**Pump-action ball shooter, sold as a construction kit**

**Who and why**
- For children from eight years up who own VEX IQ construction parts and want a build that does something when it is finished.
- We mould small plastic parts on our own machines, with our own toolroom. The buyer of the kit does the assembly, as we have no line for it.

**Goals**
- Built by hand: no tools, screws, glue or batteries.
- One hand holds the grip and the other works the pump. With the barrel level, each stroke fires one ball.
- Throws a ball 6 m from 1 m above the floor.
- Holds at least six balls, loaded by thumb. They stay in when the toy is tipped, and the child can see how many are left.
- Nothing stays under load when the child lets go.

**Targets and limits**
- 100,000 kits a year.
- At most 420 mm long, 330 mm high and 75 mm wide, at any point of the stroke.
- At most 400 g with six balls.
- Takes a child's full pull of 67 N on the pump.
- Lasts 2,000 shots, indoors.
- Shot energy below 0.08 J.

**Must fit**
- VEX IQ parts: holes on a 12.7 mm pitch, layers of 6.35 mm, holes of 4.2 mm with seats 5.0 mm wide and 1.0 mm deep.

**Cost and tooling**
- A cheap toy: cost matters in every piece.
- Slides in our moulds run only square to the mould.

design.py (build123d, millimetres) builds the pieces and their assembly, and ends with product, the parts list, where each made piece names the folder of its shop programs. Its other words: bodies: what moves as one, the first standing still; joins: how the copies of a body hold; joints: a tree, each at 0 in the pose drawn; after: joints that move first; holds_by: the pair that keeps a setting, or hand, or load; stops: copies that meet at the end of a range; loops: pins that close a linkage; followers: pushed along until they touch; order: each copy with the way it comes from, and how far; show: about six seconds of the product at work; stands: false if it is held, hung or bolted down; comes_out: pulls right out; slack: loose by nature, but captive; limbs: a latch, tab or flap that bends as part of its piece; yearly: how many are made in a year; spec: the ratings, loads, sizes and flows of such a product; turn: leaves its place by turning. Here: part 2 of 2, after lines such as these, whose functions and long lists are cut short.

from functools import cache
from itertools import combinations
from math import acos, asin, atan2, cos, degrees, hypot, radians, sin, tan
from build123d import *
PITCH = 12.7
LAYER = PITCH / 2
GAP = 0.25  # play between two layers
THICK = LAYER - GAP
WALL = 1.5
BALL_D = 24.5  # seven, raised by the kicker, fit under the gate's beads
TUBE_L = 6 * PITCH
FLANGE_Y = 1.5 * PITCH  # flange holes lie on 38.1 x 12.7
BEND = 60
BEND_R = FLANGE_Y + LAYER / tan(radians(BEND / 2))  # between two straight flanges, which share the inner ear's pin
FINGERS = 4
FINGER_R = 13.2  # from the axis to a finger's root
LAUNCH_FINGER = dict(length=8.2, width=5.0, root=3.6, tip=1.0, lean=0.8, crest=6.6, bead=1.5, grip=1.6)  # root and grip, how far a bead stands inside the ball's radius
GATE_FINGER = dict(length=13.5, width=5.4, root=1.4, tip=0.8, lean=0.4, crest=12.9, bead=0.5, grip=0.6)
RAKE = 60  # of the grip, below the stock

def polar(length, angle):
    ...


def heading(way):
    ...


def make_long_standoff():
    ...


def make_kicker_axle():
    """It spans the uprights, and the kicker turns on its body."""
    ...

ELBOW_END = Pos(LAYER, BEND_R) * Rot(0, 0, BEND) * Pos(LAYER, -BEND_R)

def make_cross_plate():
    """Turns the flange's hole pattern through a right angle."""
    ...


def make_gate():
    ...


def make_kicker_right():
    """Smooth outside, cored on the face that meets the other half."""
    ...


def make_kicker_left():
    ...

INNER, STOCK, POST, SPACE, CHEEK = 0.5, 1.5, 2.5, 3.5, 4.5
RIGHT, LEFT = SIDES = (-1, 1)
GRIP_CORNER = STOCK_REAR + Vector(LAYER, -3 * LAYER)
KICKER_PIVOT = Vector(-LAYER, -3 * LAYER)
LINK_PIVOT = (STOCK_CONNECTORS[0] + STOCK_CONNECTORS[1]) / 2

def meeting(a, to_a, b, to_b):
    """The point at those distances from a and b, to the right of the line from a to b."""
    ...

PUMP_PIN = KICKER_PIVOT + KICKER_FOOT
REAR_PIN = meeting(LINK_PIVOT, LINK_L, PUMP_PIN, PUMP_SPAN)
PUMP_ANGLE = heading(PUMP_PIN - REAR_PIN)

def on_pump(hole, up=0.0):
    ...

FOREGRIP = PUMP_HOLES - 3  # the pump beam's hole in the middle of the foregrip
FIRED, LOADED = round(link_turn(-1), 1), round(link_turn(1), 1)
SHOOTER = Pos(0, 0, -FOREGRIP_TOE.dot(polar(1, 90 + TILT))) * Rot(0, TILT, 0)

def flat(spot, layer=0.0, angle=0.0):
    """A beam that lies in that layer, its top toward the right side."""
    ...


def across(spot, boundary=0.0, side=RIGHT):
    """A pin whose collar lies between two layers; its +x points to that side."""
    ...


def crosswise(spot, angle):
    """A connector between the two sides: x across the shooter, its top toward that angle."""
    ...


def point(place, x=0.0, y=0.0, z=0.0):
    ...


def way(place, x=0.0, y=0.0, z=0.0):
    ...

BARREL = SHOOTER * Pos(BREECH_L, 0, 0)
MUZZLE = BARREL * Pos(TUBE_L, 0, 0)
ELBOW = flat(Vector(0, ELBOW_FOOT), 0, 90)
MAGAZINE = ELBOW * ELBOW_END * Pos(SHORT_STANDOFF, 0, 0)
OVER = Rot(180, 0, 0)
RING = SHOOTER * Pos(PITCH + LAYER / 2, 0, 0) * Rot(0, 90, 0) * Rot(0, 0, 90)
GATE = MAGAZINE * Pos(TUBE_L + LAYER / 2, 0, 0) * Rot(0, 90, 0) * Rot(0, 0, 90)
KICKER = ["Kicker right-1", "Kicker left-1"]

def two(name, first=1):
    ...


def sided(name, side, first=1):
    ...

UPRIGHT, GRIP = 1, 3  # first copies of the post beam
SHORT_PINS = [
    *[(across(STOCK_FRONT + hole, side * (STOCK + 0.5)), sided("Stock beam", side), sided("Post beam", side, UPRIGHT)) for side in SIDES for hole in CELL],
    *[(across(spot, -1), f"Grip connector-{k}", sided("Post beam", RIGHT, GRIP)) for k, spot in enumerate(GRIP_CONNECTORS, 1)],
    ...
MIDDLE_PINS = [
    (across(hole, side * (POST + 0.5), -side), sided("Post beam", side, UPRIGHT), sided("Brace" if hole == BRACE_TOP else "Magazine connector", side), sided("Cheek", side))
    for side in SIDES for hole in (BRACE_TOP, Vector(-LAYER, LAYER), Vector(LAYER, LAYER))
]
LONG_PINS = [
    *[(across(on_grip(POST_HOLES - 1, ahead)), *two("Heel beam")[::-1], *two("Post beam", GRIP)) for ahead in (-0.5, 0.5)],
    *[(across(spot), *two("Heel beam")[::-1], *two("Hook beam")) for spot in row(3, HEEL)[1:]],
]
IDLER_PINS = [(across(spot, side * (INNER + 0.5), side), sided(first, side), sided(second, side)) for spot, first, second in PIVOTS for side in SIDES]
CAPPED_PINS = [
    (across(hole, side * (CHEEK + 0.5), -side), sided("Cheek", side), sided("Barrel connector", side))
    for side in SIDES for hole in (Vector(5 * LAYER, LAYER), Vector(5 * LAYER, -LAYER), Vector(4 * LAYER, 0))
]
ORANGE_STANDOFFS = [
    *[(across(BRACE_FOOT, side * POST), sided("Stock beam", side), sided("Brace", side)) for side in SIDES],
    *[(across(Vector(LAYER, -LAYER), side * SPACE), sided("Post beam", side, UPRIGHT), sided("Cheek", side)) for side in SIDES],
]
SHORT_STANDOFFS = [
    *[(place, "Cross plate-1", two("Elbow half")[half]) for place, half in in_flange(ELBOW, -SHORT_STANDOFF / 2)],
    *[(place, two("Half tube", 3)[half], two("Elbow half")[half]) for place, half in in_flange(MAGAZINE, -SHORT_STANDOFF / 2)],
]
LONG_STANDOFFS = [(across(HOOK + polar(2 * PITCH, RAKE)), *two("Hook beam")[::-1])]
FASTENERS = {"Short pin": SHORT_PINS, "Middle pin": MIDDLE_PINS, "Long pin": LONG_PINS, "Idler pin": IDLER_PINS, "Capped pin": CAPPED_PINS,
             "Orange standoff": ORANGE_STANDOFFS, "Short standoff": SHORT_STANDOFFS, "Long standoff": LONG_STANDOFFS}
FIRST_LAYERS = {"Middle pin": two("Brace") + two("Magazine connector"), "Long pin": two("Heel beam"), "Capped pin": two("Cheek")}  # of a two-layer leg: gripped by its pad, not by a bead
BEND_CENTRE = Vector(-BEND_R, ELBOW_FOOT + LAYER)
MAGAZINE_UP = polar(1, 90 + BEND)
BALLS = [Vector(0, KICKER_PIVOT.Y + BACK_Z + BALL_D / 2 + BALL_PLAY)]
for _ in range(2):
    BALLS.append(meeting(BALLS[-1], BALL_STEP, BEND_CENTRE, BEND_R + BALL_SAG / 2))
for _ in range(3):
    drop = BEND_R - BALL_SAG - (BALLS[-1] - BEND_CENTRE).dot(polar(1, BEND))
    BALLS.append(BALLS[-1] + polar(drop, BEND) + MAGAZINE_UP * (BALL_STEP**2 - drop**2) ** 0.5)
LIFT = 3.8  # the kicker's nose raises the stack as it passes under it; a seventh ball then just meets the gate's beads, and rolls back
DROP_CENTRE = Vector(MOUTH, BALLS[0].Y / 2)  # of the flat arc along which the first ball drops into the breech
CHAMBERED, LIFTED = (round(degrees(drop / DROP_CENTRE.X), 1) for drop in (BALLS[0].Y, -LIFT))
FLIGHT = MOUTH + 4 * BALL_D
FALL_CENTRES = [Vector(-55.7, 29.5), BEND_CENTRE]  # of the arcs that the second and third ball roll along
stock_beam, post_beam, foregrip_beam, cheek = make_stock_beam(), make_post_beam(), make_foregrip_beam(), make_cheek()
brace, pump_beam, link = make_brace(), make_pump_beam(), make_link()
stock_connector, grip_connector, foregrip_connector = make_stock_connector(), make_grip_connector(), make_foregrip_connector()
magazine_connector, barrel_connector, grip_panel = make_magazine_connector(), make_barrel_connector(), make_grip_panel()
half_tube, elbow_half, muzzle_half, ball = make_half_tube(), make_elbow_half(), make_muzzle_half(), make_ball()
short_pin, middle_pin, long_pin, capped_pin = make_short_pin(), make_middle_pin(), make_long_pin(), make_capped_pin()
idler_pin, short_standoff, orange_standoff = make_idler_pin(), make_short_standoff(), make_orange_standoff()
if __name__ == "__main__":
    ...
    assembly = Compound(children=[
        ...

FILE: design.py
        SHOOTER * Pos(0, 0, 3.5 * LAYER) * make_cross_plate(),  # Cross plate-1
        *[ELBOW * turn * elbow_half for turn in (Rot(), ELBOW_END * Rot(0, 180, 0))],  # Elbow half
        GATE * make_gate(),  # Gate-1
        flat(KICKER_PIVOT, RIGHT * INNER) * make_kicker_right(),  # Kicker right-1
        flat(KICKER_PIVOT, LEFT * INNER) * make_kicker_left(),  # Kicker left-1
        *[flat(REAR_PIN, side * INNER, heading(LINK_PIVOT - REAR_PIN)) * link for side in SIDES],  # Link
        *[flat(REAR_PIN, side * STOCK, PUMP_ANGLE) * pump_beam for side in SIDES],  # Pump beam
        *[crosswise(on_pump(FOREGRIP + k), PUMP_ANGLE) * foregrip_connector for k in (-1, 1)],  # Foregrip connector
        *[crosswise(on_pump(FOREGRIP + 2.5, up * 1.5 * LAYER), PUMP_ANGLE + 90) * Rot(0, 0, 90) * foregrip_beam for up in (-1, 1)],  # Foregrip beam
        *[flat(on_pump(FOREGRIP), side * POST, PUMP_ANGLE) * Rot(90 + 90 * side, 0, 0) * grip_panel for side in SIDES],  # Grip panel
        *[place * short_pin for place, *_ in SHORT_PINS],  # Short pin
        *[place * middle_pin for place, *_ in MIDDLE_PINS],  # Middle pin
        *[place * long_pin for place, *_ in LONG_PINS],  # Long pin
        *[place * idler_pin for place, *_ in IDLER_PINS],  # Idler pin
        *[place * capped_pin for place, *_ in CAPPED_PINS],  # Capped pin
        *[place * orange_standoff for place, *_ in ORANGE_STANDOFFS],  # Orange standoff
        *[place * short_standoff for place, *_ in SHORT_STANDOFFS],  # Short standoff
        LONG_STANDOFFS[0][0] * make_long_standoff(),  # Long standoff-1
        across(KICKER_PIVOT) * make_kicker_axle(),  # Kicker axle-1
        *[flat(spot) * OVER * ball for spot in BALLS],  # Ball
    ])


def made(material, finish, *names):
    return {name: {"folder": name.lower().replace(" ", "_"), "material": material, "finish": finish} for name in names}


def snapping(*copies):
    """The pins and standoffs that go first into these copies."""
    return [f"{name}-{k}" for name, table in FASTENERS.items() for k, (_, *held) in enumerate(table, 1) if set(copies) <= set(held) and held[0] in copies]


def put(copies, source=None, travel=2 * PITCH):
    return {"put": [copies] if isinstance(copies, str) else copies, **({"from": source, "travel": travel} if source else {})}


def closed_tube(halves, tube):
    """One half gets the ear pins, and the other is pressed on."""
    return [put(halves[0]), put(snapping(*halves), way(tube, z=-1)), put(halves[1], way(tube, z=-1))]


def loading_path(ball):
    """From a ball's place up the elbow and the magazine, and out through the gate."""
    route = [BEND_CENTRE + polar(BEND_R, angle) for angle in range(0, BEND + 1, 10)]
    route.append(route[-1] + MAGAZINE_UP * (TUBE_L + 2 * BALL_D))
    spots = [ball] + [spot for spot in route if (spot - ball).dot(MAGAZINE_UP) > 1]
    return [way(flat(Vector()), *(b - a)) for a, b in zip(spots, spots[1:])]


def stack(run):
    """The joints of the five upper balls, when the lowest has rolled so far up the magazine and the others lie on it."""
    second_arm, third_arm = (ball - centre for ball, centre in zip(BALLS[1:], FALL_CENTRES))
    second_turn = degrees(run / second_arm.length)
    step = BALL_D + GAP
    third = meeting(FALL_CENTRES[0] + second_arm.rotate(Axis.Z, second_turn), step, BEND_CENTRE, third_arm.length)
    ahead, aside = ((BALLS[3] - third).dot(polar(1, angle)) for angle in (90 + BEND, BEND))
    values = [second_turn, heading(third - BEND_CENTRE) - heading(third_arm)] + 3 * [(step**2 - aside**2) ** 0.5 - ahead]
    return {f"roll {k}": round(value, 1) for k, value in enumerate(values, 2)}


RAISED = {"ball.turn": LIFTED, **stack(LIFT)}  # the pump goes forward
DROPPED = {"ball.turn": CHAMBERED, **stack(-BALLS[0].Y + GAP)}  # the first ball lies in the breech
ADVANCED = stack(-BALL_D)  # it has left, and the second lies on the kicker's back
LAUNCH_SWING, GATE_SWING = 16, 4
SPREAD = {f"finger {k}": LAUNCH_SWING for k in range(1, FINGERS + 1)}


def room_for(k):
    """Ball k rolls only when those below it have moved on and those above it are out of its way."""
    below = {"ball.turn": CHAMBERED, "ball.slide": FLIGHT} if k > 1 else {"ball.turn": CHAMBERED, **SPREAD}
    return {"links": LOADED, **below, **{f"roll {n}": (ADVANCED if n < k else RAISED)[f"roll {n}"] for n in range(2, 7) if n != k}}


def finger_limbs(name, copy, place, swing, length, root, **_):
    """The four fingers of a ring, each hinged at its root."""
    limbs = []
    for k in range(1, FINGERS + 1):
        turn = Rot(0, 0, (k - 0.5) * 360 / FINGERS)
        corners = [point(turn, x=radius, z=z) for radius, z in ((BALL_D / 4, THICK / 2 + GAP), (FLANGE_Y + WALL, THICK + length))]
        limbs.append({"name": f"{name} {k}", "of": copy, "box": [list(map(bound, *corners)) for bound in (min, max)],
                      "at": point(place * turn, x=FINGER_R + root / 2, z=THICK / 2), "axis": way(place * turn, y=1), "range": [0, swing]})
    return limbs


FROM_RIGHT, FROM_LEFT = [0, -1, 0], [0, 1, 0]
FROM_SIDE = {RIGHT: FROM_RIGHT, LEFT: FROM_LEFT}
FORWARD, UP, OUTWARD = way(SHOOTER, x=1), way(SHOOTER, z=1), way(MAGAZINE, x=1)
BLACK, ORANGE, AMBER = "#1d2321 plastic", "#ff7a12 plastic", "#ff9a14 translucent plastic"
ACETAL = "acetal (POM)"

product = {
    "name": "SwitchGrip ball shooter",
    "yearly": 100000,
    "pieces": {
        **made("ABS", BLACK, "Stock beam", "Post beam", "Foregrip beam", "Cheek", "Brace", "Angle plate", "Heel beam", "Hook beam"),
        **made("PC", AMBER, "Pump beam", "Link", "Grip panel", "Half tube", "Elbow half", "Muzzle half", "Cross plate"),
        **made("ABS", ORANGE, "Kicker right", "Kicker left"),
        **made(ACETAL, ORANGE, "Launch ring", "Orange standoff", "Kicker axle"),
        **made(ACETAL, BLACK, "Gate", "Stock connector", "Foot connector", "Grip connector", "Foregrip connector", "Magazine connector", "Barrel connector", "Short standoff", "Long standoff"),
        **made(ACETAL, "white plastic", "Short pin", "Middle pin", "Long pin", "Idler pin", "Capped pin"),
        **made("PP", "#8cc8f5 plastic", "Ball"),
    },
    "bodies": {
        "frame": ["Stock beam-1"],
        "kicker": [*KICKER, *snapping(*KICKER)],
        "links": two("Link"),
        "pump": [*two("Pump beam"), *two("Foregrip connector"), *two("Foregrip beam"), *two("Grip panel", 3),
                 *[f"{name}-{k}" for name, table in FASTENERS.items() for k, (_, *held) in enumerate(table, 1) if set(held) & set(two("Pump beam"))]],
        **{f"ball {k}": [f"Ball-{k}"] for k in range(1, 7)},
    },
    "joins": [  # an idler pin's running leg snaps in too, and turns in its hole
        *[[f"{name}-{k}", copy, "press" if copy in FIRST_LAYERS.get(name, ()) else "snap"] for name, table in FASTENERS.items() for k, (_, *held) in enumerate(table, 1) for copy in held],
        *[[f"Stock connector-{k}", beam, "snap"] for k in (1, 2, 3) for beam in two("Stock beam")],
        *[[copy, beam, "snap"] for copy in ("Foot connector-1", "Kicker axle-1") for beam in two("Post beam", UPRIGHT)],
        *[[connector, copy, "snap"] for connector in two("Grip connector") for copy in (sided("Post beam", LEFT, GRIP), *two("Grip panel"))],
        *[[connector, beam, "snap"] for connector in two("Foregrip connector") for beam in two("Pump beam") + two("Foregrip beam")],
        *[[connector, "Cross plate-1", "snap"] for connector in two("Magazine connector")],
        *[[connector, copy, "snap"] for connector in two("Barrel connector") for copy in ("Launch ring-1", *two("Half tube"))],
    ],
    "joints": [
        # The hand moves the pump, which hangs on the links and turns the kicker through 84 degrees
        {"name": "links", "type": "hinge", "on": "frame", "moves": "links", "at": point(flat(LINK_PIVOT)), "axis": FROM_RIGHT, "range": [FIRED, LOADED], "holds_by": "hand", "after": RAISED},
        {"name": "pump", "type": "hinge", "on": "links", "moves": "pump", "at": point(flat(REAR_PIN)), "axis": FROM_RIGHT},
        {"name": "kicker", "type": "hinge", "on": "pump", "moves": "kicker", "at": point(flat(PUMP_PIN)), "axis": FROM_RIGHT},
        # The first ball is loose: it falls straight into the breech, and leaves in free flight
        {"name": "ball", "type": "turn-slide", "on": "frame", "moves": "ball 1", "at": point(flat(DROP_CENTRE)), "axis": FORWARD, "about": FROM_RIGHT, "range": {"slide": [0, FLIGHT], "turn": [LIFTED, CHAMBERED]}, "comes_out": True, "holds_by": "load", "after": room_for(1)},
        # The others are shut in the magazine until their turn, and are then fired too; these joints take them one place on
        *[{"name": f"roll {k}", "type": "hinge", "on": "frame", "moves": f"ball {k}", "at": point(flat(centre)), "axis": FROM_RIGHT, "slack": True,
           "range": [ADVANCED[f"roll {k}"], RAISED[f"roll {k}"]], "after": room_for(k)} for k, centre in enumerate(FALL_CENTRES, 2)],
        *[{"name": f"roll {k}", "type": "slide", "on": "frame", "moves": f"ball {k}", "at": point(flat(BALLS[k - 1])), "axis": OUTWARD, "slack": True,
           "range": [ADVANCED[f"roll {k}"], RAISED[f"roll {k}"]], "after": room_for(k)} for k in (4, 5, 6)],
    ],
    "limbs": finger_limbs("finger", "Launch ring-1", RING, LAUNCH_SWING, **LAUNCH_FINGER) + finger_limbs("gate finger", "Gate-1", GATE, GATE_SWING, **GATE_FINGER),
    "followers": [{"joint": name, "between": [name, "Ball-1"], "toward": -1} for name in SPREAD],
    "loops": [{"between": ["frame", "kicker"], "at": point(flat(KICKER_PIVOT)), "axis": FROM_RIGHT}],
    "stops": [{"joint": "links", "at": FIRED, "between": ["Link-1", "Stock connector-2"]}, {"joint": "links", "at": LOADED, "between": ["Link-1", "Stock connector-1"]}],
    "order": [
        put("Angle plate-2"), put(snapping("Angle plate-2"), FROM_LEFT), put("Stock beam-2", FROM_LEFT), put("Post beam-4", FROM_LEFT),
        put("Angle plate-1", FROM_RIGHT), put(snapping("Angle plate-1"), FROM_RIGHT),
        put([f"Stock connector-{k}" for k in (1, 2, 3)] + two("Grip connector"), FROM_RIGHT, 3 * PITCH),
        put(snapping("Grip connector-1") + snapping("Grip connector-2"), FROM_RIGHT),
        *[put(panel, way(flat(GRIP_CORNER, 0, RAKE - 90), x=ahead), PITCH) for panel, ahead in zip(two("Grip panel"), (-1, 1))],
        put("Heel beam-2", FROM_RIGHT, 3 * PITCH), put(snapping("Heel beam-2"), FROM_RIGHT, 3 * PITCH), put("Heel beam-1", FROM_RIGHT),
        put("Hook beam-2", FROM_LEFT), put("Long standoff-1", FROM_RIGHT, 3 * PITCH), put("Hook beam-1", FROM_RIGHT),
        put("Idler pin-2", FROM_RIGHT), put("Link-2", FROM_RIGHT), put("Link-1", FROM_RIGHT), put("Idler pin-1", FROM_RIGHT),
        put("Kicker left-1", FROM_RIGHT), put(snapping(*KICKER), FROM_RIGHT), put("Kicker right-1", FROM_RIGHT),
        *[put([*snapping(sided("Link", side)), *snapping(sided("Kicker", side), sided("Pump beam", side))], FROM_SIDE[side]) for side in SIDES],
        put("Pump beam-2", FROM_LEFT),
        put(two("Foregrip connector"), FROM_RIGHT, 3 * PITCH), put("Pump beam-1", FROM_RIGHT),
        *[put(beam, way(flat(REAR_PIN, 0, PUMP_ANGLE), y=up), PITCH) for beam, up in zip(two("Foregrip beam"), (-1, 1))],
        *[put(copies, FROM_SIDE[side]) for side in SIDES for copies in (snapping(sided("Pump beam", side)), sided("Grip panel", side, 3))],
        put("Stock beam-1", FROM_RIGHT), put("Post beam-3", FROM_RIGHT),
        *[put([*snapping(sided("Stock beam", side), sided("Post beam", side)), sided("Orange standoff", side)], FROM_SIDE[side]) for side in SIDES],
        put("Post beam-2", FROM_LEFT), put(["Foot connector-1", "Kicker axle-1"], FROM_RIGHT, 4 * PITCH), put("Post beam-1", FROM_RIGHT),
        *[put(copies, FROM_SIDE[side]) for side in SIDES for copies in (
            snapping(sided("Post beam", side, UPRIGHT)), sided("Brace", side), sided("Magazine connector", side), sided("Cheek", side))],
        {"group": "breech", "steps": [put("Launch ring-1"), put(two("Barrel connector"), FORWARD)]},
        put("@breech", FORWARD, 3 * PITCH),
        *[put(snapping(sided("Cheek", side)), FROM_SIDE[side]) for side in SIDES],
        {"group": "barrel", "steps": closed_tube(two("Half tube"), BARREL)},
        put("@barrel", FORWARD),
        {"group": "muzzle", "steps": closed_tube(two("Muzzle half"), MUZZLE) + [put([pin for half in (1, 2) for pin in snapping(f"Muzzle half-{half}", f"Half tube-{half}")], way(SHOOTER, x=-1))]},
        put("@muzzle", FORWARD),
        put("Cross plate-1", UP), put(snapping("Cross plate-1"), UP),
        {"group": "elbow", "steps": closed_tube(two("Elbow half"), ELBOW)},
        put("@elbow", UP),
        {"group": "magazine", "steps": closed_tube(two("Half tube", 3), MAGAZINE) + [put([f"Short standoff-{k}" for k in range(5, 9)], way(MAGAZINE, x=-1))]},
        put("@magazine", OUTWARD),
        {"group": "gate", "steps": [put("Gate-1"), put(snapping("Gate-1"), way(MAGAZINE, x=-1))]},
        put("@gate", OUTWARD),
        *[{"put": [f"Ball-{k}"], "path": loading_path(ball)} for k, ball in enumerate(BALLS, 1)],
    ],
    "show": [
        {"move": {"links": 50, **RAISED}, "seconds": 0.7},
        {"move": {"links": LOADED}, "seconds": 1.0},
        {"move": DROPPED, "seconds": 0.7},
        {"move": {"links": 90, "ball.slide": 3}, "seconds": 0.2, "steady": True},
        {"move": {"links": 53, "ball.slide": 15.5}, "seconds": 0.55, "steady": True},
        {"move": {"links": 21, "ball.slide": 25.5}, "seconds": 0.5, "steady": True},
        {"move": {"links": FIRED, "ball.slide": 33.5, **ADVANCED}, "seconds": 0.4, "steady": True},
        {"move": {"ball.slide": FLIGHT}, "seconds": 0.7, "steady": True},
        {"move": {"links": 0}, "seconds": 0.7},
    ],
    "stands": False,  # one hand holds the grip, the other the pump
    "spec": {
        "grams": 310,
        "loads": [{"on": "Grip panel-3", "newtons": 67, "way": way(SHOOTER, x=-1), "at": point(flat(on_pump(FOREGRIP), RIGHT * POST))}],  # a child's full pull on the pump
    },
}
